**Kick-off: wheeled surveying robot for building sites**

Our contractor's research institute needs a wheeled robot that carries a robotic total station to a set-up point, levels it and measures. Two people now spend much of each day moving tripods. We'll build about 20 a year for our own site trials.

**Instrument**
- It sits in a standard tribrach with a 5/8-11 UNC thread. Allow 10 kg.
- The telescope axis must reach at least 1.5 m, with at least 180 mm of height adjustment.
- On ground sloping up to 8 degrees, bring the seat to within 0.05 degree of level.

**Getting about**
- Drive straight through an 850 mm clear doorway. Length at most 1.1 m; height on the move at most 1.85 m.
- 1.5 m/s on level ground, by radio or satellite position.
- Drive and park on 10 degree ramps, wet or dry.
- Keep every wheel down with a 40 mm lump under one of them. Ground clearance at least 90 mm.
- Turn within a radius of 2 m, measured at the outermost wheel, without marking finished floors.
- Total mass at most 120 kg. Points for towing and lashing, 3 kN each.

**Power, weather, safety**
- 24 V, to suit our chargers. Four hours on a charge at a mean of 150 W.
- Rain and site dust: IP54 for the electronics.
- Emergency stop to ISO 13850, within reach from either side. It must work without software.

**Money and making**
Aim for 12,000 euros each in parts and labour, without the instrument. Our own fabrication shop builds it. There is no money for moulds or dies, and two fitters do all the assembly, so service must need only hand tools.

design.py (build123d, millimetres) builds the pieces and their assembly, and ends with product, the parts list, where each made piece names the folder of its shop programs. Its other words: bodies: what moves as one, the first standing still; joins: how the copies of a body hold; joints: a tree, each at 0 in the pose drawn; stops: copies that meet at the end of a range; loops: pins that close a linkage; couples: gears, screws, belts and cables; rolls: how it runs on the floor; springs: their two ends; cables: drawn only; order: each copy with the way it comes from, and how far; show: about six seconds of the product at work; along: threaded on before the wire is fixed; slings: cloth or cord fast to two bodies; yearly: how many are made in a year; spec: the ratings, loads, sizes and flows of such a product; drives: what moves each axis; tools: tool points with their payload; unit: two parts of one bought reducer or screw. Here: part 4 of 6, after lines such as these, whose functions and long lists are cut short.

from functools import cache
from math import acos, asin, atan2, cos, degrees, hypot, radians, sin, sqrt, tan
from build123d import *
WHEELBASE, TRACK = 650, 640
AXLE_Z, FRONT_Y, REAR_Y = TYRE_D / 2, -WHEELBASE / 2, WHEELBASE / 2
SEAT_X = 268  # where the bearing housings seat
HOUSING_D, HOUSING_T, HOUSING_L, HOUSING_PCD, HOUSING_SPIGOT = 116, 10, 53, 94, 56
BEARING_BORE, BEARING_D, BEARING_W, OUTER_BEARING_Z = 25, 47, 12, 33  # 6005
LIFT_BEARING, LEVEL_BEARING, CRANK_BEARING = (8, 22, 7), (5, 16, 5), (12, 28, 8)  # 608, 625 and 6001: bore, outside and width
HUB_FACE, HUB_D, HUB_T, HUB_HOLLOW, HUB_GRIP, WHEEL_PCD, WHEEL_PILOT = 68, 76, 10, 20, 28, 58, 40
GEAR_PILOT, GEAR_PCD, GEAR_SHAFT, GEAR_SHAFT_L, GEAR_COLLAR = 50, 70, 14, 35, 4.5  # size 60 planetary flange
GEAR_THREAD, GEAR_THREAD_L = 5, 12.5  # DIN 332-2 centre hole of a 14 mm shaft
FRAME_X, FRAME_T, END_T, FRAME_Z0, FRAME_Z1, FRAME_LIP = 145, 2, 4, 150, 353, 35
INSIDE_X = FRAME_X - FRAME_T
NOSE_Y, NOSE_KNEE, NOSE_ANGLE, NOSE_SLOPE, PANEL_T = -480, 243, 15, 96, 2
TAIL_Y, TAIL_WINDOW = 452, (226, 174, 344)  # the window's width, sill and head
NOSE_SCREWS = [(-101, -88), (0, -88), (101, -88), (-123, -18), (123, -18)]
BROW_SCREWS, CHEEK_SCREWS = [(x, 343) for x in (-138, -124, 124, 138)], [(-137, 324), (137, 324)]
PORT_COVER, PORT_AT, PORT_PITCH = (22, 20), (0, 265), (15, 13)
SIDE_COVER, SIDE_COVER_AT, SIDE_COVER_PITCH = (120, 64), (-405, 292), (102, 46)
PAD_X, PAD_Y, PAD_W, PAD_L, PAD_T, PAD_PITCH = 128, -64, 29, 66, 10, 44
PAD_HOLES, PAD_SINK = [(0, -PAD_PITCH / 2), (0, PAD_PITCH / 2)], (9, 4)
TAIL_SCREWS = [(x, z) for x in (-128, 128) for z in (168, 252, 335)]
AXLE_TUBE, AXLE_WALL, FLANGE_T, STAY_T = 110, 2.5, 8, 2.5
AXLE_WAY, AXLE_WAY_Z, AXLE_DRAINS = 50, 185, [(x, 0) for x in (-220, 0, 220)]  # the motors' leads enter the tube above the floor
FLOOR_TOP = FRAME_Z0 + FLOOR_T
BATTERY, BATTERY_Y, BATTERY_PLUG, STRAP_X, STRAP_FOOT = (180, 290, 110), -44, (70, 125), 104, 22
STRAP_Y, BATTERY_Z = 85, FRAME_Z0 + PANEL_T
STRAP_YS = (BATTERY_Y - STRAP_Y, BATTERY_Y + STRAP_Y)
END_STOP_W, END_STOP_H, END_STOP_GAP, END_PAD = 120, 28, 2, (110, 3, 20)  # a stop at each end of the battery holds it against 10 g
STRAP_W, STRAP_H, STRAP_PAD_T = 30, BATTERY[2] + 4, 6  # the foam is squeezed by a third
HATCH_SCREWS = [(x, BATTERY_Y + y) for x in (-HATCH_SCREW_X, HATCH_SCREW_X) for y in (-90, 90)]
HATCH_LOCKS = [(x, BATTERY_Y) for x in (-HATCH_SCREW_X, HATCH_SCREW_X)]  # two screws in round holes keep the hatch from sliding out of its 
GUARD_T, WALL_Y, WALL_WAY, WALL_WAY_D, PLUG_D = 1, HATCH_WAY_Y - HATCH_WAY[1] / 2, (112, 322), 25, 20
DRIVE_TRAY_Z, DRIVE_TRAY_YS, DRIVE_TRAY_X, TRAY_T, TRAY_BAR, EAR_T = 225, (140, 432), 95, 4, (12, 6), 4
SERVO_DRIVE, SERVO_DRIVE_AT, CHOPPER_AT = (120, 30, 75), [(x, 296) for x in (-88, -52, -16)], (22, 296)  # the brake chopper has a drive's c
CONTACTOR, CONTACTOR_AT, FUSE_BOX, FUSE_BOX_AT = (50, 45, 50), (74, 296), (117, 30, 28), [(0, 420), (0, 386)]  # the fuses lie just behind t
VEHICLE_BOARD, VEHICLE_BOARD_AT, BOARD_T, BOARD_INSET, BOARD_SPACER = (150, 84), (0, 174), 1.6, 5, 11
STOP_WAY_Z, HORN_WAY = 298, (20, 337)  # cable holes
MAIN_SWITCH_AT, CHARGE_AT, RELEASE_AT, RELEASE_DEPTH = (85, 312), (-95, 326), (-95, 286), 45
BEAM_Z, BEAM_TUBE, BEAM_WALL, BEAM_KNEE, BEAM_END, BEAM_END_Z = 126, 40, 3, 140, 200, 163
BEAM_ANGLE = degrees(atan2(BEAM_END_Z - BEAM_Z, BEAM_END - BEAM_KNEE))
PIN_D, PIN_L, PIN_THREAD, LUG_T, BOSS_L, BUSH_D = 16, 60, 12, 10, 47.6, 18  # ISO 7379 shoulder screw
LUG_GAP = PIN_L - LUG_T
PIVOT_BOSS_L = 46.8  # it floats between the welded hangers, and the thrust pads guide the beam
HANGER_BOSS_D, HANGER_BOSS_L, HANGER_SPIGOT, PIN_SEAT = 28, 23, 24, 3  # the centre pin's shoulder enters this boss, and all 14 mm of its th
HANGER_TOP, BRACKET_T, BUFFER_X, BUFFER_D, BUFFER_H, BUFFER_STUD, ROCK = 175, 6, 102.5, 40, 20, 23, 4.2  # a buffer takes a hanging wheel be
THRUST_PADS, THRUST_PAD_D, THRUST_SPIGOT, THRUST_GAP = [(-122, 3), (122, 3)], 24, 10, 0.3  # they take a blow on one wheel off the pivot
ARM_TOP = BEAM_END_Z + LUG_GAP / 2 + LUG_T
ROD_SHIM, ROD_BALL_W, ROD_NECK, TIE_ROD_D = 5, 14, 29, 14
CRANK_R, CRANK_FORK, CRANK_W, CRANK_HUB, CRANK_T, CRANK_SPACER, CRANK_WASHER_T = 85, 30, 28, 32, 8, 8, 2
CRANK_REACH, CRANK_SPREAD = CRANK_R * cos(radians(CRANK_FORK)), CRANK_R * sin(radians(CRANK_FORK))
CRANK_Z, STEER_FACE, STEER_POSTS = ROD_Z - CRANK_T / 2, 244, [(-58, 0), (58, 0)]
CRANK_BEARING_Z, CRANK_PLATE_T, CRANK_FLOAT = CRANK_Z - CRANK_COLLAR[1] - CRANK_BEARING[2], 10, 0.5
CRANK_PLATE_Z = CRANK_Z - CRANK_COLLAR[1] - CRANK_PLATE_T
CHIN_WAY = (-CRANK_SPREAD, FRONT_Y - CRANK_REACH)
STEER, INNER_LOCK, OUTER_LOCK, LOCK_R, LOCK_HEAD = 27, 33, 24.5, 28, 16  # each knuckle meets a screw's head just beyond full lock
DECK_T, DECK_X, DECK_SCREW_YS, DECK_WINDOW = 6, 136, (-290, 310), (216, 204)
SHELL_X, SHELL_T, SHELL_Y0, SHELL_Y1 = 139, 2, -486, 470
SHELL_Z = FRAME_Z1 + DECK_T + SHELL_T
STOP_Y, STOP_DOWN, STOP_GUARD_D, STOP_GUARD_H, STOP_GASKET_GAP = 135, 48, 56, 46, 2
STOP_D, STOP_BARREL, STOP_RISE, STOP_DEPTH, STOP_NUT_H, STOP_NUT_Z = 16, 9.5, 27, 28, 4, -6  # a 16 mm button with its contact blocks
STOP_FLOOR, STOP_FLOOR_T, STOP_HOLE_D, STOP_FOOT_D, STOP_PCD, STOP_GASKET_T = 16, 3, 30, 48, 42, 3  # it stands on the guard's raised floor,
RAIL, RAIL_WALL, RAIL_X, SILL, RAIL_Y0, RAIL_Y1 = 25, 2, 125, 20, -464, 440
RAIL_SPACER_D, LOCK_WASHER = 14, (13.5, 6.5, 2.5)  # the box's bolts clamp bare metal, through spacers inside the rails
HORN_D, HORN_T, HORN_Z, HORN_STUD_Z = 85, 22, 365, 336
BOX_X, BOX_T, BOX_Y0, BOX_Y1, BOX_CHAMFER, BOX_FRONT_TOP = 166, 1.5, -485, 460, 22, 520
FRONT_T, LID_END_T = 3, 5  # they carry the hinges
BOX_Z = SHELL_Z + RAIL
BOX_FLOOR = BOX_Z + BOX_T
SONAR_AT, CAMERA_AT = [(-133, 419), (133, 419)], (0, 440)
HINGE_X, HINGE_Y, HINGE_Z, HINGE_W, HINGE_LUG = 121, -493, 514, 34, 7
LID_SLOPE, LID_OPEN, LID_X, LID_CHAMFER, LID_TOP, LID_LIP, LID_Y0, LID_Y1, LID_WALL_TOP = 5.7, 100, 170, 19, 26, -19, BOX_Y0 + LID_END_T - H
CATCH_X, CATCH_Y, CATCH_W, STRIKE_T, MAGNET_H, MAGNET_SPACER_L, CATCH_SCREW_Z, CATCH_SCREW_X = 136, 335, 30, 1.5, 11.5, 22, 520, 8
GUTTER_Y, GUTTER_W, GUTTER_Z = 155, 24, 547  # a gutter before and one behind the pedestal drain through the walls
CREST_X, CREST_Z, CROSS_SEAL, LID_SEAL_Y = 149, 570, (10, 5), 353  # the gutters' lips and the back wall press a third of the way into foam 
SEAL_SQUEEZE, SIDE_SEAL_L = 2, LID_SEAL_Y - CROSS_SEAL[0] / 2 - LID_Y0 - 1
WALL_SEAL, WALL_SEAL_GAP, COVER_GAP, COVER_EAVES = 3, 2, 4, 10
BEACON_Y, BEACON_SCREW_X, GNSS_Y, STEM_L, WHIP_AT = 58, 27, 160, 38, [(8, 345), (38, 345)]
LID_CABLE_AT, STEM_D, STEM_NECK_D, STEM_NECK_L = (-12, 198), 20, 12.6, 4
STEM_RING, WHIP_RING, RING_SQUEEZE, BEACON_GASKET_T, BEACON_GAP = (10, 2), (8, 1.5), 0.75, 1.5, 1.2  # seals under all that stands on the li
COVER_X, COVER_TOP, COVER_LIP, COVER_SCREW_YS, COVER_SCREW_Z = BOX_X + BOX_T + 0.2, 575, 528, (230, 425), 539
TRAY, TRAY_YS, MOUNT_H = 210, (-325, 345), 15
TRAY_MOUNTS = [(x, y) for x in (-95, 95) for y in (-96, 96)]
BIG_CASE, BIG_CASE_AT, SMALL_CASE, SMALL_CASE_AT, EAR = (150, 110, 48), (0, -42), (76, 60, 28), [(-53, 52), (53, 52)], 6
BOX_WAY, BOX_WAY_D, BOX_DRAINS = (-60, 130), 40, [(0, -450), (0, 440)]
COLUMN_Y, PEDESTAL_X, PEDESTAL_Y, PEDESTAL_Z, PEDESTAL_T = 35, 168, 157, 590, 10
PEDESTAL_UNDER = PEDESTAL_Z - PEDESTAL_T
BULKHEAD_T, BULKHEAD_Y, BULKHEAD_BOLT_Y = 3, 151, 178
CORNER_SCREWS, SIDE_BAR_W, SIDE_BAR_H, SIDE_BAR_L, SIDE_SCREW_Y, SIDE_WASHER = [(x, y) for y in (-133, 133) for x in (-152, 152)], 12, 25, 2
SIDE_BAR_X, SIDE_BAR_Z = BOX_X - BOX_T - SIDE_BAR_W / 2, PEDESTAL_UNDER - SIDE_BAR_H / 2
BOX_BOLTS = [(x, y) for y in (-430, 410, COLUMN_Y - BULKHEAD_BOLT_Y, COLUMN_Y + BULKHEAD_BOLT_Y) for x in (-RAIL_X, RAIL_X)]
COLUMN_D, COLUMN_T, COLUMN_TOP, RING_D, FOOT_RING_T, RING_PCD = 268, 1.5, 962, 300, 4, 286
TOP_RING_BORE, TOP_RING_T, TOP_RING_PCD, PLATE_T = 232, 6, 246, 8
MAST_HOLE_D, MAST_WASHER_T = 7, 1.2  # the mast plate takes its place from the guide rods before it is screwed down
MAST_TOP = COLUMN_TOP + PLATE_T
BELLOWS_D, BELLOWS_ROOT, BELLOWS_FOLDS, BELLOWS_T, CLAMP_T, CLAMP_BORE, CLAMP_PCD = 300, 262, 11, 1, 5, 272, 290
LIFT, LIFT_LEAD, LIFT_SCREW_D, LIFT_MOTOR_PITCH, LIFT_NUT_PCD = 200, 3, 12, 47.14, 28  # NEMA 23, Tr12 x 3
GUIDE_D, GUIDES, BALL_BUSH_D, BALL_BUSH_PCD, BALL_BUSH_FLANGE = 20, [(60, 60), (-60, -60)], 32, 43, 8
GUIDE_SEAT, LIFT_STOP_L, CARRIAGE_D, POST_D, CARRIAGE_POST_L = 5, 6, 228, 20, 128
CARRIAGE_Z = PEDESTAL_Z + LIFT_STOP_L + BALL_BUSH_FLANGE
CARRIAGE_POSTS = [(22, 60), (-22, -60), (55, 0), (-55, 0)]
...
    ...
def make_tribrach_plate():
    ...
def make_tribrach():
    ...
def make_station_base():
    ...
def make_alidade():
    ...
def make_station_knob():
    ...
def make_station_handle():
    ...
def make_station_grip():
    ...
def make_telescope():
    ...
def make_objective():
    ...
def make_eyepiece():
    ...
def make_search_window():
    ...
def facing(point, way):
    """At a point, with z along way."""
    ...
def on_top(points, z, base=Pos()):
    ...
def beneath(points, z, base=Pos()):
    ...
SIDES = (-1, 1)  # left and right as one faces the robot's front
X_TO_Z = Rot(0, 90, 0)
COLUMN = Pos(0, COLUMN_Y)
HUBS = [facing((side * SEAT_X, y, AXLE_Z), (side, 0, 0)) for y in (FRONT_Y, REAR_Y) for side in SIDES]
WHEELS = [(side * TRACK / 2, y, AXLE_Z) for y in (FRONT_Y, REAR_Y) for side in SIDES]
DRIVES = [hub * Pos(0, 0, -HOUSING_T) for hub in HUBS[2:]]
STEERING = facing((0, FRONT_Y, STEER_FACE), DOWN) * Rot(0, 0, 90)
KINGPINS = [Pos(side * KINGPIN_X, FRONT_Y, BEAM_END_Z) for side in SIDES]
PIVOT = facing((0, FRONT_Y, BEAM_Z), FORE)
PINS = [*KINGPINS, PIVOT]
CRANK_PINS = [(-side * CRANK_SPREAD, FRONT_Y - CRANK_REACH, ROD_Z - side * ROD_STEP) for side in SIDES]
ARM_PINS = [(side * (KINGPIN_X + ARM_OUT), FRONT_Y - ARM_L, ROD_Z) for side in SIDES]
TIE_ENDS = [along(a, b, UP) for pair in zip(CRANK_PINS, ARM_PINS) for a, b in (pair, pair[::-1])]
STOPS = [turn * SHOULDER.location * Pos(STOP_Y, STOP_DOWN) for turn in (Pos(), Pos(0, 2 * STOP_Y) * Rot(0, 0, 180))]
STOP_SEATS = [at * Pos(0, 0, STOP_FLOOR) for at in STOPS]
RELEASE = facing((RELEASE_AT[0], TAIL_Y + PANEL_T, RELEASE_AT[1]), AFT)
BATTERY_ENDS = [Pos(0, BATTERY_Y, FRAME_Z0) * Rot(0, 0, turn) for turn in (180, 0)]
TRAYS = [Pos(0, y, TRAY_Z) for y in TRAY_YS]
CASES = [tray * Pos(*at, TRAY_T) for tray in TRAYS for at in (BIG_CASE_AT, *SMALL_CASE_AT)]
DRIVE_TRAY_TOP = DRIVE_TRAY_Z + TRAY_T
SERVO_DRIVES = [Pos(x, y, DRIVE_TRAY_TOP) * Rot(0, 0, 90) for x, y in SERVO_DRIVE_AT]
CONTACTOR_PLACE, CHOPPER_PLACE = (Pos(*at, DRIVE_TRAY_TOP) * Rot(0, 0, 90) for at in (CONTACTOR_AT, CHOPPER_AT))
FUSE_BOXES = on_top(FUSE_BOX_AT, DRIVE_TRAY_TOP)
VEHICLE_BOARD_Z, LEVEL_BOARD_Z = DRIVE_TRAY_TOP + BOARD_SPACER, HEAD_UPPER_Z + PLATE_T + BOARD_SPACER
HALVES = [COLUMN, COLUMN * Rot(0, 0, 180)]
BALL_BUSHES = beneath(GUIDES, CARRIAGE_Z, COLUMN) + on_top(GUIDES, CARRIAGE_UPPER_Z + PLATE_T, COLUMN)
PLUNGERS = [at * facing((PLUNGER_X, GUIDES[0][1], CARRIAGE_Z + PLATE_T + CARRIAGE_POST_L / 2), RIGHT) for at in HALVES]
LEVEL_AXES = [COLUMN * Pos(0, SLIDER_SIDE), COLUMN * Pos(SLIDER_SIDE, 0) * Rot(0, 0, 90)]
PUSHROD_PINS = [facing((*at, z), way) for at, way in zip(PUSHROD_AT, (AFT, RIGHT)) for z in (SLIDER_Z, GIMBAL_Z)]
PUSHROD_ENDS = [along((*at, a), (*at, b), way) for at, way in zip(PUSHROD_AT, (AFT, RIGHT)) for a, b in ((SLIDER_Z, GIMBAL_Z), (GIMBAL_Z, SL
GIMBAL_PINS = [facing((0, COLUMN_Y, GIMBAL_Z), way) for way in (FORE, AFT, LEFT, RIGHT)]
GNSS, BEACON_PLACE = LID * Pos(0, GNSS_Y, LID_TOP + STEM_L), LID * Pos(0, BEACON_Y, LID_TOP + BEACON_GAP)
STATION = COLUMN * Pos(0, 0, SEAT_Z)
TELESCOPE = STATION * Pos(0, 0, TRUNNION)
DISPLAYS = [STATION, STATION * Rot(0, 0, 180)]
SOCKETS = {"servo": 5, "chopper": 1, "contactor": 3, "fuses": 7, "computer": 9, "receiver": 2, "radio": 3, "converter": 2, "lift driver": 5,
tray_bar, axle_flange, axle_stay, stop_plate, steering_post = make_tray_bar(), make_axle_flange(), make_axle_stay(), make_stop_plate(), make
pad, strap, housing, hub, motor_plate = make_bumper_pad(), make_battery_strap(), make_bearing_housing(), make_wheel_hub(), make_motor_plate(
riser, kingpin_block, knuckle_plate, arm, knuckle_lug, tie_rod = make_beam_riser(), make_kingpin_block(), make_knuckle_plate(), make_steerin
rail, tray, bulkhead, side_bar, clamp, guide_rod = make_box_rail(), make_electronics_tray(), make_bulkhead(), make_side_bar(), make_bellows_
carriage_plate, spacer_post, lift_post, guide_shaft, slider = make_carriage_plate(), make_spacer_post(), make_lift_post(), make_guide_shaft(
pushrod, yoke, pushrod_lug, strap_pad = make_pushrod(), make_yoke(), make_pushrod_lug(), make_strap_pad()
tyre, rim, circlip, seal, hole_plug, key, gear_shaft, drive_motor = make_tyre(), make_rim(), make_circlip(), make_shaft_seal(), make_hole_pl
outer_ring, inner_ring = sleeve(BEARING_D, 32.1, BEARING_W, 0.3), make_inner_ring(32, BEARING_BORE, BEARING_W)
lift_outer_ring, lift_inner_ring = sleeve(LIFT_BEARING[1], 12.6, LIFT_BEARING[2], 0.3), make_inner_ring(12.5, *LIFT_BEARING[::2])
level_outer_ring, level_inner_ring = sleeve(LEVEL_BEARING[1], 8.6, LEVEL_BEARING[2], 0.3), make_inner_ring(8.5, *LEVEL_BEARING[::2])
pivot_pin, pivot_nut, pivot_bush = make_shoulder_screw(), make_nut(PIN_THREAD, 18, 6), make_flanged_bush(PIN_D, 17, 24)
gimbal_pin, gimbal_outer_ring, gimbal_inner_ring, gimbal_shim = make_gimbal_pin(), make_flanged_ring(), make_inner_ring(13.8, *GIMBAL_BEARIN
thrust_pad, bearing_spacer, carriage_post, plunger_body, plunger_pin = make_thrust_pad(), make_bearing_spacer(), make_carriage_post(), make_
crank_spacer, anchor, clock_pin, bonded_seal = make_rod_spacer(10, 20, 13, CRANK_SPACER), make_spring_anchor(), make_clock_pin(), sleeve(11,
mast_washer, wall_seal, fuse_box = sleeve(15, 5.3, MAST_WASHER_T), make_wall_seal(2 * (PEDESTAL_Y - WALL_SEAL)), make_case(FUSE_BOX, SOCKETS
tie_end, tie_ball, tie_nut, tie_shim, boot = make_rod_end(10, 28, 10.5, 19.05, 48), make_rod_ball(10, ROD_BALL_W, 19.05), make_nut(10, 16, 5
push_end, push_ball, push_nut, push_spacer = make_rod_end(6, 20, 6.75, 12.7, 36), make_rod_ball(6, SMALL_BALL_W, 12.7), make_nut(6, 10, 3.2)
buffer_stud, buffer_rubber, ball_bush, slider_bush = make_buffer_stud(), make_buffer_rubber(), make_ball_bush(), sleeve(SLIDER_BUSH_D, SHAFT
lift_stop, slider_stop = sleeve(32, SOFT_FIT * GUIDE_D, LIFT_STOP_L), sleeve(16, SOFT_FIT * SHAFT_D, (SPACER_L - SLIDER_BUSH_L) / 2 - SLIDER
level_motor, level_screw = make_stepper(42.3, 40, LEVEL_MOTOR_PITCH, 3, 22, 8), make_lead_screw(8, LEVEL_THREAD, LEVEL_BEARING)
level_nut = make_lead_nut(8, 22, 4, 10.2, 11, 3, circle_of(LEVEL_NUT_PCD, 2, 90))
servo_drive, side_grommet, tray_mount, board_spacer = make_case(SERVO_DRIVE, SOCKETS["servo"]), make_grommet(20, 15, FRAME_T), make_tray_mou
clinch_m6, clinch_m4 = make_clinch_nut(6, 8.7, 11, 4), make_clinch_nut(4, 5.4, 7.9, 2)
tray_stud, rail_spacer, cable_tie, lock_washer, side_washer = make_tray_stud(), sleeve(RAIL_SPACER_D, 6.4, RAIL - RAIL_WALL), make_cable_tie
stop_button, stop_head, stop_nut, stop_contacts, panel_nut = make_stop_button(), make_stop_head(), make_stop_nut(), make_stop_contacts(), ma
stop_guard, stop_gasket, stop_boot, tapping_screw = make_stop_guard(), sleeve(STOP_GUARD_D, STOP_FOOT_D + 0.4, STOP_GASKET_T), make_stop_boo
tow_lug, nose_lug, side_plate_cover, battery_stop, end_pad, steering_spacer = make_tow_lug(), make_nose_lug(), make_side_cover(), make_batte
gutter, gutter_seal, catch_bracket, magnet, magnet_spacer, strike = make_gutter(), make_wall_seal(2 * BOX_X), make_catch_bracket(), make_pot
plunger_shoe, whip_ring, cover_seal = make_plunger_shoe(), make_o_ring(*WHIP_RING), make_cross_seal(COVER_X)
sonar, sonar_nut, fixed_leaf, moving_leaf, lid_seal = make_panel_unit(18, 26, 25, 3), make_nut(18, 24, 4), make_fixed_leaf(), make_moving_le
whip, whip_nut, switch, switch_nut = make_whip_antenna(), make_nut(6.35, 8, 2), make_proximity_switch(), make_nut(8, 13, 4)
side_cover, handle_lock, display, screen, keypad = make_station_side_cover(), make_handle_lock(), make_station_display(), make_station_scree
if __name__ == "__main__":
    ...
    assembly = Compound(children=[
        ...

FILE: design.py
        *[PIVOT * Rot(0, turn, 0) * at * thrust_pad for turn in (0, 180) for at in beneath(THRUST_PADS, LUG_GAP / 2)],  # Thrust pad
        *[at * clinch_m6 for at in beneath(FRAME_NUTS, FRAME_Z1 - FRAME_T)],  # Frame clinch nut
        *[at * clinch_m6 for at in on_top(HATCH_SCREWS + HATCH_LOCKS, FLOOR_TOP)],  # Floor clinch nut
        facing((WALL_WAY[0], WALL_Y, WALL_WAY[1]), AFT) * make_grommet(WALL_WAY_D, 18, GUARD_T),  # Wall grommet-1
        facing((*CHIN_WAY, FRAME_Z0), DOWN) * hole_plug,  # Chin plug-1
        *[facing((side * FRAME_X, STOP_Y, STOP_WAY_Z), (side, 0, 0)) * side_grommet for side in SIDES],  # Side grommet
        facing((0, REAR_Y - AXLE_TUBE / 2, AXLE_WAY_Z), FORE) * make_grommet(AXLE_WAY, 44, AXLE_WALL),  # Axle grommet-1
        *[Pos(side * BUFFER_X, FRONT_Y, HANGER_TOP) * buffer_stud for side in SIDES],  # Buffer stud
        *[Pos(side * BUFFER_X, FRONT_Y, HANGER_TOP) * buffer_rubber for side in SIDES],  # Buffer rubber

        Pos() * make_front_plate(),  # Front plate-1
        *[at * make_button_screw(4, 6) for at in on_top(NOSE_SCREWS, 0, NOSE.location)],  # Nose screw with thread lock
        *[facing((x, NOSE_Y, z), FORE) * make_button_screw(4, 6) for x, z in BROW_SCREWS],  # Brow screw with thread lock
        *[facing((x, NOSE_Y, z), FORE) * make_button_screw(3, 6) for x, z in CHEEK_SCREWS],  # Cheek screw with thread lock
        facing((PORT_AT[0], NOSE_Y, PORT_AT[1]), FORE) * make_port_cover(),  # Port cover-1
        *[facing((x, NOSE_Y - PANEL_T, z), FORE) * make_button_screw(2.5, 4) for x, z in PORT_SCREWS],  # Port screw with thread lock
        *[facing((side * FRAME_X, *SIDE_COVER_AT), (side, 0, 0)) * side_plate_cover for side in SIDES],  # Side cover
        *[facing((side * INSIDE_X, *at), (-side, 0, 0)) * clinch_m4 for side in SIDES for at in SIDE_COVER_SCREWS],  # Side clinch nut
        *[facing((side * (FRAME_X + PANEL_T), *at), (side, 0, 0)) * make_cap_screw(4, 8) for side in SIDES for at in SIDE_COVER_SCREWS],  # Side cover screw with thread lock
        *[NOSE.location * Pos(side * PAD_X, PAD_Y) * pad for side in SIDES],  # Bumper pad
        *[at * make_button_screw(4, 12) for at in on_top(PAD_SCREWS, PAD_T - PAD_SINK[1], NOSE.location)],  # Pad screw with thread lock
        facing((HORN_WAY[0], NOSE_Y, HORN_WAY[1]), FORE) * make_grommet(10, 6, PANEL_T),  # Horn grommet-1
        facing((0, NOSE_Y, HORN_Z), FORE) * make_horn(),  # Horn-1
        facing((0, NOSE_Y + PANEL_T, HORN_STUD_Z), AFT) * make_button_screw(6, 12),  # Horn screw with thread lock-1
        Pos() * make_rear_panel(),  # Rear panel-1
        *[facing((x, TAIL_Y + PANEL_T, z), AFT) * make_button_screw(4, 6) for x, z in TAIL_SCREWS],  # Tail screw with thread lock
        facing((MAIN_SWITCH_AT[0], TAIL_Y + PANEL_T, MAIN_SWITCH_AT[1]), AFT) * make_main_switch(),  # Main switch-1
        facing((MAIN_SWITCH_AT[0], TAIL_Y, MAIN_SWITCH_AT[1]), FORE) * panel_nut,  # Main switch nut-1
        facing((CHARGE_AT[0], TAIL_Y + PANEL_T, CHARGE_AT[1]), AFT) * make_panel_unit(20, 14, 26, 8),  # Charge socket-1
        facing((CHARGE_AT[0], TAIL_Y, CHARGE_AT[1]), FORE) * make_nut(20, 24, 4),  # Charge socket nut-1
        RELEASE * make_release_switch(),  # Brake release switch-1
        RELEASE * make_release_contacts(),  # Brake release contacts-1
        facing((RELEASE_AT[0], TAIL_Y, RELEASE_AT[1]), FORE) * panel_nut,  # Brake release switch nut-1

        Pos() * make_battery_hatch(),  # Battery hatch-1
        *[at * make_button_screw(6, 12) for at in beneath(HATCH_SCREWS + HATCH_LOCKS, FRAME_Z0 - PANEL_T)],  # Hatch screw with thread lock
        *[at * battery_stop for at in BATTERY_ENDS],  # Battery stop
        *[at * Pos(0, BATTERY[1] / 2 + END_STOP_GAP, END_STOP_H) * end_pad for at in BATTERY_ENDS],  # End pad
        Pos(0, BATTERY_Y, BATTERY_Z) * make_battery(),  # Battery-1

        *[Pos(0, y, BATTERY_Z + STRAP_H - STRAP_PAD_T) * strap_pad for y in STRAP_YS],  # Strap pad
        *[Pos(0, y, BATTERY_Z) * strap for y in STRAP_YS],  # Battery strap
        *[at * clinch_m4 for at in on_top(STRAP_SCREWS, BATTERY_Z + PANEL_T)],  # Strap clinch nut
        *[at * make_button_screw(4, 8) for at in beneath(STRAP_SCREWS, FRAME_Z0 - PANEL_T)],  # Strap screw with thread lock
        Pos(0, 0, DRIVE_TRAY_Z) * make_drive_tray(),  # Drive tray-1
        *[at * tray_stud for at in on_top(DRIVE_TRAY_SCREWS[:2], DRIVE_TRAY_Z)],  # Tray stud with thread lock
        *[at * make_button_screw(4, 10) for at in on_top(DRIVE_TRAY_SCREWS[2:], DRIVE_TRAY_TOP)],  # Drive tray screw with thread lock
        *[at * servo_drive for at in SERVO_DRIVES],  # Servo drive
        CONTACTOR_PLACE * make_case(CONTACTOR, SOCKETS["contactor"]),  # Contactor-1
        CHOPPER_PLACE * make_case(SERVO_DRIVE, SOCKETS["chopper"]),  # Brake chopper-1
        FUSE_BOXES[0] * fuse_box,  # Fuse box-1
        FUSE_BOXES[1] * fuse_box,  # Drive fuse box-1
        *[at * make_button_screw(4, 8) for at in on_top(DRIVE_CASE_SCREWS, DRIVE_TRAY_TOP + EAR_T)],  # Drive screw with thread lock
        *[at * board_spacer for at in on_top(VEHICLE_BOARD_SCREWS, DRIVE_TRAY_TOP) + on_top(LEVEL_BOARD_SCREWS, LEVEL_BOARD_Z - BOARD_SPACER, COLUMN)],  # Board spacer
        Pos(*VEHICLE_BOARD_AT, VEHICLE_BOARD_Z) * make_vehicle_board(),  # Vehicle board-1
        COLUMN * Pos(0, 0, LEVEL_BOARD_Z) * LEVEL_BOARD_PLACE * make_levelling_board(),  # Levelling board-1
        *[at * make_cap_screw(3, 16) for at in on_top(VEHICLE_BOARD_SCREWS, VEHICLE_BOARD_Z + BOARD_T) + on_top(LEVEL_BOARD_SCREWS, LEVEL_BOARD_Z + BOARD_T, COLUMN)],  # Board screw

        *[at * drive_motor for at in DRIVES],  # Drive motor
        *[at * gear_shaft for at in DRIVES],  # Drive shaft
        *[at * key for at in [*DRIVES, STEERING]],  # Key
        *[at * motor_plate for at in DRIVES],  # Motor plate
        *[at * make_countersunk_screw(5, 20) for drive in DRIVES for at in on_top(circle_of(GEAR_PCD, 4, 45), HOUSING_T, drive)],  # Motor screw with thread lock
        *[at * housing for at in HUBS],  # Bearing housing
        *[at * Pos(0, 0, z) * outer_ring for at in HUBS for z in (0, OUTER_BEARING_Z)],  # Wheel bearing outer ring
        *[at * Pos(0, 0, z) * inner_ring for at in HUBS for z in (0, OUTER_BEARING_Z)],  # Wheel bearing inner ring
        *[at * Pos(0, 0, BEARING_W) * bearing_spacer for at in HUBS],  # Bearing spacer
        *[at * Pos(0, 0, HOUSING_L - 7) * seal for at in HUBS],  # Hub seal
        *[at * hub for at in HUBS],  # Wheel hub
        *[at * Pos(0, 0, -1.25) * circlip for at in HUBS],  # Hub circlip
        *[at * Pos(0, 0, HUB_FACE + 5) * hole_plug for at in HUBS],  # Hub plug
        *[at * make_cap_screw(8, 20) for place in HUBS[:2] for at in on_top(circle_of(HOUSING_PCD, 4), HOUSING_T, place)],  # Knuckle screw with thread lock
        *[at * make_cap_screw(8, 30) for place in HUBS[2:] for at in on_top(circle_of(HOUSING_PCD, 4), HOUSING_T, place)],  # Axle screw with thread lock
        *[facing(at, RIGHT) * tyre for at in WHEELS],  # Tyre
        *[at * Pos(0, 0, TRACK / 2 - SEAT_X) * rim for at in HUBS],  # Rim
        *[at * make_cap_screw(8, 16) for place in HUBS for at in on_top(circle_of(WHEEL_PCD, 4, 45), HUB_FACE + 4, place)],  # Wheel bolt with thread lock

        Pos(0, FRONT_Y, BEAM_Z) * make_beam_tube(),  # Beam tube-1
        *[Pos(0, FRONT_Y, BEAM_Z) * Rot(0, 0, 90 - 90 * side) * Pos(BEAM_KNEE, 0) * Rot(0, -BEAM_ANGLE, 0) * riser for side in SIDES],  # Beam riser
        *[at * Rot(0, 0, 90 - 90 * side) * kingpin_block for at, side in zip(KINGPINS, SIDES)],  # Kingpin block
        *[at * facing((-side * LOCK_R, 0, -BOSS_L / 2), DOWN) * make_cap_screw(10, 20) for at, side in zip(KINGPINS, SIDES)],  # Steering stop screw with thread lock
        PIVOT * Pos(0, 0, -PIVOT_BOSS_L / 2) * make_pivot_boss(),  # Pivot boss-1
        *[at * Rot(turn, 0, 0) * Pos(0, 0, boss / 2) * pivot_bush for at, boss in zip(PINS, (BOSS_L, BOSS_L, PIVOT_BOSS_L)) for turn in (0, 180)],  # Pivot bush
        *[at * Pos(0, 0, -LUG_GAP / 2 - sunk) * pivot_pin for at, sunk in zip(PINS, (0, 0, PIN_SEAT))],  # Pivot pin
        *[at * Pos(0, 0, -LUG_GAP / 2 - LUG_T - 6) * pivot_nut for at in KINGPINS],  # Pivot nut
        *[at * Pos(0, 0, -HOUSING_T) * knuckle_plate for at in HUBS[:2]],  # Knuckle plate
        KINGPINS[0] * Pos(0, 0, LUG_GAP / 2 + LUG_T) * Rot(0, 180, 0) * arm,  # Steering arm-1
        KINGPINS[1] * Pos(0, 0, LUG_GAP / 2) * arm,  # Steering arm-2
        KINGPINS[0] * Pos(0, 0, -LUG_GAP / 2) * Rot(0, 180, 0) * knuckle_lug,  # Knuckle lug-1
        KINGPINS[1] * Pos(0, 0, -LUG_GAP / 2 - LUG_T) * knuckle_lug,  # Knuckle lug-2
        *[at * steering_post for at in beneath(STEER_POSTS, CRANK_PLATE_Z, Pos(0, FRONT_Y))],  # Steering post
        Pos(0, FRONT_Y, CRANK_PLATE_Z) * make_crank_bearing_plate(),  # Crank bearing plate-1
        *[at * steering_spacer for at in on_top(STEER_POSTS, CRANK_BEARING_Z + CRANK_BEARING[2], Pos(0, FRONT_Y))],  # Steering spacer
        Pos(0, FRONT_Y, STEER_FACE - BRACKET_T) * make_steering_plate(),  # Steering plate-1
        *[at * make_cap_screw(8, 65) for at in on_top(STEER_POSTS, STEER_FACE, Pos(0, FRONT_Y))],  # Steering plate screw with thread lock
        STEERING * make_steering_motor(),  # Steering motor-1
        STEERING * gear_shaft,  # Steering shaft-1
        *[at * make_cap_screw(5, 16) for at in on_top(circle_of(GEAR_PCD, 4, 45), BRACKET_T, STEERING)],  # Steering motor screw with thread lock
        Pos(0, FRONT_Y, CRANK_Z) * Rot(0, 0, -90) * make_steering_crank(),  # Steering crank-1
        Pos(0, FRONT_Y, CRANK_Z) * make_crank_journal(),  # Crank journal-1
        Pos(0, FRONT_Y, CRANK_BEARING_Z) * sleeve(CRANK_BEARING[1], 17.2, CRANK_BEARING[2], 0.3),  # Crank bearing outer ring-1
        Pos(0, FRONT_Y, CRANK_BEARING_Z) * make_inner_ring(17.1, *CRANK_BEARING[::2]),  # Crank bearing inner ring-1
        Pos(0, FRONT_Y, CRANK_BEARING_Z - CRANK_WASHER_T) * sleeve(15, 5.3, CRANK_WASHER_T),  # Crank washer-1
        facing((0, FRONT_Y, CRANK_BEARING_Z - CRANK_WASHER_T), DOWN) * make_cap_screw(GEAR_THREAD, 25),  # Crank screw with thread lock-1
        *[at * Pos(ROD_NECK, 0) * X_TO_Z * tie_rod for at in TIE_ENDS[::2]],  # Tie rod
        *[at * tie_end for at in TIE_ENDS],  # Tie rod end
        *[Pos(at.position) * tie_ball for at in TIE_ENDS],  # Tie rod ball
        *[at * Pos(ROD_NECK - 5, 0) * X_TO_Z * tie_nut for at in TIE_ENDS],  # Tie rod nut
        *[at * Pos(FRAME_X + CRANK_SPREAD - 11, 0) * X_TO_Z * boot for at in TIE_ENDS[::2]],  # Tie rod boot
        *[facing(at, way) * Pos(0, 0, -ROD_BALL_W / 2 - CRANK_SPACER) * crank_spacer for at, way in zip(CRANK_PINS, (UP, DOWN))],  # Crank spacer
        *[Pos(x, y, ARM_TOP) * tie_shim for x, y, _ in ARM_PINS],  # Tie rod shim
        *[facing(at, way) * Pos(0, 0, ROD_BALL_W / 2) * make_button_screw(10, 30) for at, way in zip(CRANK_PINS, (UP, DOWN))],  # Crank pin with thread lock
        *[Pos(at) * Pos(0, 0, ROD_BALL_W / 2) * make_button_screw(10, 30) for at in ARM_PINS],  # Arm pin with thread lock

        Pos(0, 0, FRAME_Z1) * make_deck(),  # Deck-1
        *[at * make_countersunk_screw(6, 12) for at in on_top(DECK_SCREWS, FRAME_Z1 + DECK_T)],  # Deck screw
        Pos() * make_chassis_shell(),  # Chassis shell-1
        *[at * stop_gasket for at in STOPS],  # Stop gasket
        *[at * stop_guard for at in STOPS],  # Stop guard
        *[at * tapping_screw for place in STOPS for at in beneath(STOP_SCREWS, -SHELL_T, place)],  # Guard screw
        *[at * stop_boot for at in STOPS],  # Stop grommet
        *[at * stop_button for at in STOP_SEATS],  # Emergency stop button
        *[at * stop_head for at in STOP_SEATS],  # Stop button head
        *[at * Pos(0, 0, -STOP_FLOOR_T - STOP_NUT_H - STOP_NUT_Z) * stop_nut for at in STOP_SEATS],  # Stop button nut
        *[at * stop_contacts for at in STOP_SEATS],  # Stop button contacts
        *[Pos(side * RAIL_X, 0, SHELL_Z + RAIL / 2) * rail for side in SIDES],  # Box rail
        Pos(0, RAIL_Y0 - SILL / 2, BOX_Z - SILL / 2) * make_box_sill(),  # Box sill-1
        *[at * rail_spacer for at in on_top(BOX_BOLTS, SHELL_Z + RAIL_WALL)],  # Rail spacer

        Pos() * make_box_body(),  # Box body-1
        Pos() * make_box_front(),  # Box front-1
        Pos() * make_box_back(),  # Box back-1
        *[at * gutter for at in HALVES],  # Gutter
        *[at * lock_washer for at in on_top(BOX_BOLTS[:4], BOX_FLOOR) + on_top(BOX_BOLTS[4:], BOX_FLOOR + BULKHEAD_T)],  # Box lock washer
        *[at * make_cap_screw(6, 45) for at in on_top(BOX_BOLTS[:4], BOX_FLOOR + LOCK_WASHER[2])],  # Box bolt
        *[at * make_cap_screw(6, 50) for at in on_top(BOX_BOLTS[4:], BOX_FLOOR + BULKHEAD_T + LOCK_WASHER[2])],  # Bulkhead bolt
        Pos(*BOX_WAY, BOX_FLOOR) * make_box_grommet(),  # Box grommet-1
        *[facing((x, BOX_Y0, z), FORE) * sonar for x, z in SONAR_AT],  # Ultrasonic sensor
        *[facing((x, BOX_Y0 + FRONT_T, z), AFT) * sonar_nut for x, z in SONAR_AT],  # Ultrasonic sensor nut
        facing((CAMERA_AT[0], BOX_Y0, CAMERA_AT[1]), FORE) * make_panel_unit(16, 22, 20, 4),  # Camera-1
        facing((CAMERA_AT[0], BOX_Y0, CAMERA_AT[1]), FORE) * make_camera_lens(),  # Camera lens-1
        facing((CAMERA_AT[0], BOX_Y0 + FRONT_T, CAMERA_AT[1]), AFT) * make_nut(16, 22, 4),  # Camera nut-1
        *[at * tray_mount for place in TRAYS for at in on_top(TRAY_MOUNTS, -MOUNT_H, place)],  # Tray mount
        *[at * make_button_screw(4, 6) for place in TRAYS for at in beneath(TRAY_MOUNTS, -MOUNT_H - BOX_T, place)],  # Mount screw with thread lock
        *[at * tray for at in TRAYS],  # Electronics tray
        *[at * make_button_screw(4, 8) for place in TRAYS for at in on_top(TRAY_MOUNTS, TRAY_T, place)],  # Tray screw with thread lock
        CASES[0] * make_case(BIG_CASE, SOCKETS["computer"], 5),  # Computer-1
        CASES[1] * make_case(SMALL_CASE, SOCKETS["receiver"]),  # Satellite receiver-1
        CASES[2] * make_case(SMALL_CASE, SOCKETS["radio"]),  # Radio modem-1
        CASES[3] * make_case(BIG_CASE, SOCKETS["converter"], 5),  # Converter-1
        CASES[4] * make_case(SMALL_CASE, SOCKETS["lift driver"]),  # Lift driver-1
        CASES[5] * make_case(SMALL_CASE, SOCKETS["inertial"]),  # Inertial sensor-1
        *[at * make_button_screw(4, 8) for place in TRAYS for at in on_top(CASE_SCREWS, TRAY_T + EAR_T, place)],  # Case screw with thread lock
        Pos() * make_rear_cover(),  # Rear cover-1
        *[facing((side * (BOX_X - BOX_T), y, COVER_SCREW_Z), (-side, 0, 0)) * clinch_m4 for side in SIDES for y in COVER_SCREW_YS],  # Cover clinch nut
        *[facing((side * COVER_X, y, COVER_SCREW_Z), (side, 0, 0)) * make_button_screw(4, 8) for side in SIDES for y in COVER_SCREW_YS],  # Cover screw with thread lock

        *[LID * Pos(side * (BOX_X - BOX_T / 2), LID_Y0 + 1 + (side < 0) * SIDE_SEAL_L) * Rot(0, 0, 90 - 90 * side) * lid_seal for side in SIDES],  # Lid seal
        Pos(0, BOX_Y0 + FRONT_T / 2, BOX_FRONT_TOP) * make_front_seal(),  # Front seal-1
        LID * Pos(0, LID_SEAL_Y, LID_TOP - BOX_T) * make_cross_seal(LID_X),  # Lid cross seal-1
        *[Pos(0, y - BOX_T / 2, COVER_TOP - BOX_T) * cover_seal for y in (BOX_Y1, COLUMN_Y + GUTTER_Y + GUTTER_W)],  # Back seal
        *[Pos(x, 0) * catch_bracket for x, _ in CATCHES],  # Catch bracket
        *[facing((x, BULKHEAD_FACE - BULKHEAD_T, z), FORE) * make_button_screw(3, 6) for x, z in CATCH_SCREWS],  # Catch screw with thread lock
        *[at * magnet_spacer for at in on_top(CATCHES, CATCH_TOP, LID)],  # Magnet spacer
        *[at * magnet for at in on_top(CATCHES, MAGNET_FOOT, LID)],  # Lid magnet
        *[at * make_cap_screw(3, 30) for at in beneath(CATCHES, CATCH_TOP - BULKHEAD_T, LID)],  # Magnet screw with thread lock
        *[at * strike for at in on_top(CATCHES, MAGNET_FOOT + MAGNET_H, LID)],  # Lid strike
        LID * make_lid(),  # Lid-1
        LID * make_lid_end(),  # Lid end-1
        *[Pos(side * HINGE_X, HINGE_Y, HINGE_Z) * fixed_leaf for side in SIDES],  # Hinge fixed leaf
        *[LID * Pos(side * HINGE_X, 0) * moving_leaf for side in SIDES],  # Hinge moving leaf
        *[facing((x, BOX_Y0 + FRONT_T, z), AFT) * clinch_m4 for x, z in FIXED_LEAF_SCREWS],  # Hinge clinch nut
        *[facing((x, HINGE_Y + LEAF_FACE, z), FORE) * make_button_screw(4, 8) for x, z in FIXED_LEAF_SCREWS],  # Fixed leaf screw with thread lock
        *[LID * facing((x, LID_Y0, z), AFT) * make_button_screw(4, 10) for x, z in MOVING_LEAF_SCREWS],  # Hinge screw with thread lock
        LID * Pos(0, BEACON_Y, LID_TOP) * make_beacon_gasket(),  # Beacon gasket-1
        BEACON_PLACE * make_beacon_base(),  # Beacon base-1
        BEACON_PLACE * make_beacon_lens(),  # Beacon lens-1
        *[at * make_button_screw(4, 8) for at in beneath(BEACON_SCREWS, LID_TOP - BOX_T, LID)],  # Beacon screw with thread lock
        LID * Pos(0, GNSS_Y, LID_TOP) * make_antenna_stem(),  # Antenna stem-1
        LID * Pos(0, GNSS_Y, LID_TOP + RING_SQUEEZE * STEM_RING[1] / 2) * make_o_ring(*STEM_RING),  # Stem O-ring-1
        LID * facing((0, GNSS_Y, LID_TOP - BOX_T), DOWN) * sleeve(50, 8.4, 2),  # Stem washer-1
        LID * facing((0, GNSS_Y, LID_TOP - BOX_T - 2), DOWN) * make_button_screw(8, 16),  # Stem screw with thread lock-1
        GNSS * make_gnss_base(),  # Satellite antenna base-1
        GNSS * make_gnss_dome(),  # Satellite antenna dome-1
        LID * Pos(*LID_CABLE_AT, LID_TOP) * make_grommet(12, 3, BOX_T),  # Lid grommet-1
        *[at * whip for at in on_top(WHIP_AT, LID_TOP, LID)],  # Whip antenna
        *[at * whip_ring for at in on_top(WHIP_AT, LID_TOP + RING_SQUEEZE * WHIP_RING[1] / 2, LID)],  # Whip O-ring
        *[at * whip_nut for at in beneath(WHIP_AT, LID_TOP - BOX_T, LID)],  # Whip antenna nut

        *[at * bulkhead for at in HALVES],  # Bulkhead
        *[at * clinch_m6 for at in beneath(CORNER_SCREWS, PEDESTAL_UNDER - BULKHEAD_T, COLUMN)],  # Bulkhead clinch nut
        *[at * Pos(SIDE_BAR_X, 0, SIDE_BAR_Z) * side_bar for at in HALVES],  # Side bar
        *[at * facing((BOX_X, k * SIDE_SCREW_Y, SIDE_BAR_Z), RIGHT) * side_washer for at in HALVES for k in SIDES],  # Side bar washer
        *[at * facing((BOX_X + SIDE_WASHER[2], k * SIDE_SCREW_Y, SIDE_BAR_Z), RIGHT) * make_cap_screw(6, 16) for at in HALVES for k in SIDES],  # Side bar screw with thread lock
        COLUMN * Pos(0, 0, PEDESTAL_UNDER) * make_pedestal_plate(),  # Pedestal plate-1
        *[at * Pos(BOX_X - BOX_T + WALL_SEAL / 2, 0, PEDESTAL_UNDER) * wall_seal for at in HALVES],  # Wall seal
        *[at * Pos(0, WALL_SEAL / 2 - PEDESTAL_Y, PEDESTAL_UNDER) * Rot(0, 0, 90) * gutter_seal for at in HALVES],  # Gutter seal
        *[at * bonded_seal for at in on_top(CORNER_SCREWS, PEDESTAL_Z, COLUMN)],  # Pedestal screw seal
        *[at * make_button_screw(6, 20) for at in on_top(CORNER_SCREWS, PEDESTAL_Z + BONDED_T, COLUMN)],  # Pedestal screw with thread lock
        *[at * Pos(SIDE_BAR_X, 0, PEDESTAL_Z) * make_button_screw(5, 20) for at in HALVES],  # Pedestal edge screw with thread lock
        COLUMN * Pos(0, 0, PEDESTAL_Z) * make_foot_ring(),  # Foot ring-1
        COLUMN * Pos(0, 0, PEDESTAL_Z + FOOT_RING_T) * make_column_shell(),  # Column shell-1
        COLUMN * Pos(0, 0, COLUMN_TOP - TOP_RING_T) * make_top_ring(),  # Top ring-1
        *[at * make_button_screw(5, 12) for at in on_top(circle_of(RING_PCD, 6), PEDESTAL_Z + FOOT_RING_T, COLUMN)],  # Column screw with thread lock
        COLUMN * Pos(0, 0, COLUMN_TOP) * make_mast_plate(),  # Mast plate-1
        *[at * mast_washer for at in on_top(circle_of(TOP_RING_PCD, 6), MAST_TOP, COLUMN)],  # Mast washer
        *[at * make_button_screw(5, 16) for at in on_top(circle_of(TOP_RING_PCD, 6), MAST_TOP + MAST_WASHER_T, COLUMN)],  # Mast screw
        COLUMN * Pos(0, 0, MAST_TOP) * make_bellows(),  # Bellows-1
        *[at * Pos(0, 0, z) * clamp for z in (MAST_TOP + BELLOWS_T, PLATFORM_Z - BELLOWS_T - CLAMP_T) for at in HALVES],  # Bellows clamp
        *[at * make_button_screw(4, 14) for at in beneath(CLAMP_SCREWS, COLUMN_TOP, COLUMN)],  # Lower clamp screw with thread lock
        *[at * make_button_screw(4, 20) for at in on_top(CLAMP_SCREWS, CAP_Z, COLUMN)],  # Upper clamp screw with thread lock

        *[at * guide_rod for at in on_top(GUIDES, PEDESTAL_Z - GUIDE_SEAT, COLUMN)],  # Guide rod
        *[at * make_cap_screw(8, 20) for at in beneath(GUIDES, PEDESTAL_UNDER, COLUMN)],  # Guide rod screw
        *[at * lift_stop for z in (PEDESTAL_Z, COLUMN_TOP - LIFT_STOP_L) for at in on_top(GUIDES, z, COLUMN)],  # Lift stop
        COLUMN * Pos(0, 0, PEDESTAL_UNDER) * Rot(0, 0, 180) * make_stepper(56.4, 98, LIFT_MOTOR_PITCH, 5, 38.1, LIFT_SCREW_D),  # Lift motor-1
        COLUMN * Pos(0, 0, PEDESTAL_UNDER) * make_lead_screw(LIFT_SCREW_D, LIFT_THREAD, LIFT_BEARING),  # Lift screw-1
        COLUMN * Pos(0, 0, CARRIAGE_Z) * make_lead_nut(LIFT_SCREW_D, 36, 8, 18, 22, 4, circle_of(LIFT_NUT_PCD, 4, 45)),  # Lift nut-1
        *[at * make_cap_screw(5, 16) for at in on_top(corners_of(LIFT_MOTOR_PITCH, LIFT_MOTOR_PITCH), PEDESTAL_Z, COLUMN)],  # Lift motor screw
        *[at * make_cap_screw(4, 16) for at in on_top(circle_of(LIFT_NUT_PCD, 4, 45), CARRIAGE_Z + PLATE_T, COLUMN)],  # Lift nut screw
        COLUMN * Pos(0, 0, PEDESTAL_UNDER + LIFT_THREAD) * lift_outer_ring,  # Lift bearing outer ring-1
        COLUMN * Pos(0, 0, PEDESTAL_UNDER + LIFT_THREAD) * lift_inner_ring,  # Lift bearing inner ring-1
        *[COLUMN * Pos(0, 0, z) * carriage_plate for z in (CARRIAGE_Z, CARRIAGE_UPPER_Z)],  # Carriage plate
        *[at * ball_bush for at in BALL_BUSHES],  # Ball bush
        *[at * make_cap_screw(5, 10) for place in BALL_BUSHES for at in on_top(circle_of(BALL_BUSH_PCD, 4), BALL_BUSH_FLANGE - 5.1, place)],  # Ball bush screw with thread lock
        *[at * Pos(*post, CARRIAGE_Z + PLATE_T) * carriage_post for post in CARRIAGE_POSTS[::2] for at in HALVES],  # Carriage post
        *[at * plunger_body for at in PLUNGERS],  # Plunger body with thread lock
        *[at * plunger_pin for at in PLUNGERS],  # Plunger pin
        *[at * Pos(0, 0, PLUNGER_NOSE) * plunger_shoe for at in PLUNGERS],  # Plunger shoe
        *[at * spacer_post for at in on_top(HEAD_POSTS, HEAD_Z + PLATE_T, COLUMN)],  # Spacer post
        *[at * lift_post for at in on_top(LIFT_POSTS, CARRIAGE_UPPER_Z + PLATE_T, COLUMN)],  # Lift post
        COLUMN * Pos(*CABLE_POST_AT, PEDESTAL_Z) * make_cable_post(),  # Cable post-1
        COLUMN * facing((*CABLE_POST_AT, PEDESTAL_UNDER), DOWN) * make_button_screw(8, 25),  # Cable post screw-1

        *[COLUMN * Pos(*at, z) * cable_tie for at, z in ((CABLE_POST_AT, TIE_Z - 30), (LIFT_POSTS[2], TIE_Z - LIFT / 2 + 25))],  # Cable tie
        *[at * make_button_screw(8, 20) for points, low, high in ((CARRIAGE_POSTS, CARRIAGE_Z, CARRIAGE_UPPER_Z), (LIFT_POSTS, CARRIAGE_UPPER_Z, HEAD_Z), (HEAD_POSTS, HEAD_Z, HEAD_UPPER_Z))
          for at in beneath(points, low, COLUMN) + on_top(points, high + PLATE_T, COLUMN)],  # Post screw
        COLUMN * Pos(*LIFT_SWITCH_AT, CARRIAGE_Z - 1.5) * switch,  # Home switch-1
        *[at * switch for at in beneath(LEVEL_SWITCHES_AT, SLIDER_Z + SLIDER_T / 2 + SLIDER_TRAVEL + 1, COLUMN)],  # Home switch
        *[at * switch_nut for at in on_top([LIFT_SWITCH_AT], PEDESTAL_Z, COLUMN) + on_top(LEVEL_SWITCHES_AT, HEAD_UPPER_Z + PLATE_T, COLUMN)],  # Home switch nut

        COLUMN * Pos(0, 0, HEAD_Z) * make_head_base(),  # Head base-1
        COLUMN * Pos(0, 0, HEAD_UPPER_Z) * make_head_top(),  # Head top-1
        *[at * Pos(SCREW_R, 0, HEAD_Z) * Rot(0, 0, turn) * level_motor for at, turn in zip(LEVEL_AXES, (0, 180))],  # Levelling motor
        *[at * Pos(SCREW_R, 0, HEAD_Z) * level_screw for at in LEVEL_AXES],  # Levelling screw
        *[at * Pos(SCREW_R, 0, SLIDER_Z - SLIDER_T / 2) * level_nut for at in LEVEL_AXES],  # Levelling nut
        *[at * level_outer_ring for at in on_top(LEVEL_SCREWS_AT, HEAD_Z + LEVEL_THREAD, COLUMN)],  # Levelling bearing outer ring
        *[at * level_inner_ring for at in on_top(LEVEL_SCREWS_AT, HEAD_Z + LEVEL_THREAD, COLUMN)],  # Levelling bearing inner ring
        *[at * make_cap_screw(3, 12) for at in on_top(LEVEL_MOTOR_SCREWS, HEAD_Z + PLATE_T, COLUMN)],  # Levelling motor screw
        *[at * guide_shaft for at in on_top(SHAFTS_AT, HEAD_Z + PLATE_T - SHAFT_SEAT, COLUMN)],  # Guide shaft
        *[at * make_button_screw(5, 16) for at in beneath(SHAFTS_AT, HEAD_Z, COLUMN)],  # Guide shaft screw
        *[at * slider_stop for at in on_top(SHAFTS_AT, HEAD_Z + PLATE_T, COLUMN) + beneath(SHAFTS_AT, HEAD_UPPER_Z, COLUMN)],  # Slider stop
        *[at * Pos(0, 0, SLIDER_Z) * slider for at in LEVEL_AXES],  # Slider
        *[at * slider_bush for at in on_top(SHAFTS_AT, SLIDER_Z - SLIDER_BUSH_L / 2, COLUMN)],  # Slider bush
        *[at * make_cap_screw(3, 30) for at in on_top(LEVEL_NUT_SCREWS, SLIDER_Z + SLIDER_T / 2, COLUMN)],  # Slider screw
        *[at * Pos(PUSHROD_NECK, 0) * X_TO_Z * pushrod for at in PUSHROD_ENDS[::2]],  # Pushrod
        *[at * push_end for at in PUSHROD_ENDS],  # Pushrod end
        *[at * push_ball for at in PUSHROD_PINS],  # Pushrod ball
        *[at * Pos(PUSHROD_NECK - 3.2, 0) * X_TO_Z * push_nut for at in PUSHROD_ENDS],  # Pushrod nut
        *[at * Pos(0, 0, -SMALL_BALL_W / 2 - BALL_SPACER) * push_spacer for at in PUSHROD_PINS],  # Pushrod spacer
        *[at * Pos(0, 0, SMALL_BALL_W / 2) * make_cap_screw(6, 25) for at in PUSHROD_PINS],  # Pushrod pin with thread lock
        COLUMN * Pos(0, 0, HEAD_UPPER_Z + PLATE_T) * Rot(0, 0, 90) * make_pillar(),  # Pillar-1
        COLUMN * Pos(0, 0, GIMBAL_Z - YOKE_H) * Rot(0, 0, 90) * yoke,  # Yoke-1
        COLUMN * Pos(0, 0, TILT_PLATE_Z) * Rot(180, 0, 0) * yoke,  # Yoke-2
        *[at * make_cap_screw(6, 55) for at in beneath([(0, -YOKE_SCREW), (0, YOKE_SCREW)], HEAD_UPPER_Z, COLUMN)],  # Pillar screw
        COLUMN * Pos(0, 0, GIMBAL_Z) * make_gimbal_cross(),  # Gimbal cross-1
        *[at * Pos(0, 0, YOKE_OUT) * gimbal_outer_ring for at in GIMBAL_PINS],  # Gimbal bearing outer ring
        *[at * Pos(0, 0, GIMBAL_FACE - GIMBAL_BEARING[2]) * gimbal_inner_ring for at in GIMBAL_PINS],  # Gimbal bearing inner ring
        *[at * Pos(0, 0, CROSS_HALF) * gimbal_shim for at in GIMBAL_PINS],  # Gimbal shim
        *[at * Pos(0, 0, CROSS_HALF + GIMBAL_SHIM) * gimbal_pin for at in GIMBAL_PINS],  # Gimbal pin
        *[at * Pos(0, 0, GIMBAL_FACE + PIN_COLLAR[1]) * make_cap_screw(4, 30) for at in GIMBAL_PINS],  # Gimbal screw with thread lock
        COLUMN * Pos(LEVER, LUG_SIDE, TILT_PLATE_Z) * Rot(180, 0, 0) * pushrod_lug,  # Pushrod lug-1
        COLUMN * Pos(LUG_SIDE, LEVER, TILT_PLATE_Z) * Rot(180, 0, 90) * pushrod_lug,  # Pushrod lug-2
        COLUMN * Pos(0, 0, TILT_PLATE_Z) * make_tilt_plate(),  # Tilt plate-1
        COLUMN * Pos(*BIAS_AT, HEAD_Z + PLATE_T) * anchor,  # Spring anchor with thread lock-1
        COLUMN * facing((*BIAS_AT, TILT_PLATE_Z), DOWN) * anchor,  # Spring anchor with thread lock-2
        COLUMN * Pos(*BIAS_AT, BIAS_Z) * make_bias_spring(),  # Bias spring-1
        COLUMN * Pos(0, 0, PLATFORM_Z) * make_platform(),  # Platform-1
        *[at * make_button_screw(6, 20) for at in on_top(PLATFORM_SCREWS, CAP_Z, COLUMN)],  # Platform screw
        *[at * make_button_screw(6, 20) for at in on_top(YOKE_SCREWS, PLATFORM_Z, COLUMN)],  # Yoke screw
        *[at * make_countersunk_screw(5, 20) for at in on_top(LUG_SCREWS, PLATFORM_Z, COLUMN)],  # Lug screw
        COLUMN * Pos(*TILT_SENSOR_AT, TILT_PLATE_Z) * Rot(180, 0, 0) * make_case(TILT_SENSOR, 1),  # Tilt sensor-1
        *[at * make_button_screw(4, 12) for at in beneath(TILT_SENSOR_SCREWS, TILT_PLATE_Z - EAR_T, COLUMN)],  # Tilt sensor screw
        COLUMN * Pos(0, 0, CAP_Z) * make_cap(),  # Cap-1
        COLUMN * Pos(0, 0, CAP_Z + CAP_RING_DEPTH / 2) * make_o_ring(*CAP_RING),  # Cap O-ring-1
        *[at * bonded_seal for at in on_top(CAP_SCREWS, SEAT_Z, COLUMN)],  # Cap screw seal
        *[at * make_cap_screw(6, 75) for at in on_top(CAP_SCREWS, SEAT_Z + BONDED_T, COLUMN)],  # Cap screw
        *[at * clock_pin for at in on_top(CLOCK_PINS, -CAP_TOP_T, STATION)],  # Clocking pin
        STATION * facing((0, 0, -CAP_TOP_T), DOWN) * sleeve(24, 16.7, STUD_SEAL_T),  # Instrument stud seal-1
        STATION * facing((0, 0, -CAP_TOP_T - STUD_SEAL_T), DOWN) * make_instrument_stud(),  # Instrument stud with thread lock-1
        STATION * Pos(*CAP_WAY) * make_cable_bush(),  # Cable bush-1

        STATION * make_tribrach_plate(),  # Tribrach plate-1
        STATION * make_tribrach(),  # Tribrach-1
        STATION * make_station_base(),  # Station base-1
        STATION * make_alidade(),  # Alidade-1
        *[at * side_cover for at in DISPLAYS],  # Station side cover
        STATION * make_station_knob(),  # Station knob-1
        STATION * make_station_handle(),  # Station handle-1
        STATION * make_station_grip(),  # Station grip-1
        *[STATION * Pos(side * 68, 0) * handle_lock for side in SIDES],  # Handle lock
        *[at * display for at in DISPLAYS],  # Station display
        *[at * screen for at in DISPLAYS],  # Station screen
        *[at * keypad for at in DISPLAYS],  # Station keypad
        TELESCOPE * make_telescope(),  # Telescope-1
        TELESCOPE * facing((0, -62, 0), FORE) * make_objective(),  # Objective-1
        TELESCOPE * facing((0, 62, 0), AFT) * make_eyepiece(),  # Eyepiece-1
        TELESCOPE * make_search_window(),  # Search window-1
    ])


# ---------------------------------------------------------------- Product

def copies(name, *numbers):
    return [f"{name}-{k}" for k in numbers]


def run(name, count, first=1):
    return copies(name, *range(first, first + count))


def share(name, per, k):
    """The k-th set (from 0) of per copies."""
    return run(name, per, k * per + 1)


def made(material, finish, *names):
    return {name: {"folder": name.lower().replace(" ", "_"), "material": material, "finish": finish} for name in names}


def standard(size, finish, *names):
    return {name: {"bought": size, "finish": finish} for name in names}


def unit(what, material, finish, grams, *threads, **more):
    return {"bought": what, "material": material, "finish": finish, "grams": grams, **({"threads": list(threads)} if threads else {}), **more}


def thread(male, d, a, b, pitch=None):
    return {"male": male, "d": d, "pitch": pitch or PITCH[d], "from": list(a), "to": list(b)}


def male(d, z0, z1, pitch=None):
    return thread(True, d, (0, 0, z0), (0, 0, z1), pitch)


def female(d, z0, z1, points=CENTRE, pitch=None):
    return [thread(False, d, (x, y, z0), (x, y, z1), pitch) for x, y in points]


BLACK, WHITE, GREY, GREEN, STATION_GREY = "black paint", "#f2f2f0 paint", "#c9cdc6 paint", "#7fa578 plastic", "#cfd0cd plastic"
BRIGHT, DARK, ZINC, ALU = "stainless steel", "blackened steel", "zinc steel", "aluminium"
S235, AL5052, AL6061 = "mild steel S235", "aluminium 5052-H32", "aluminium 6061-T6"
WHEEL = "pneumatic wheel 13 x 5.00-6, tubeless, on a steel rim, 150 kg"
DRIVE_UNIT = "brushless servo planetary gear motor 24 V 400 W 3000 rpm, 30:1, 36 N m at the output, IP65, with encoder, spring brake 1.3 N m and moulded leads"
STEERING_UNIT = "brushless servo right-angle planetary gear motor 24 V 200 W 3000 rpm, 50:1, IP65, with shaft seal, absolute output encoder and moulded leads"
LIFT_UNIT = "closed-loop lead screw stepper motor NEMA 23 x 76, 1.9 N m, 24 V 3 A, with encoder, Tr12 x 3, 390 long, with an 8 mm journal"
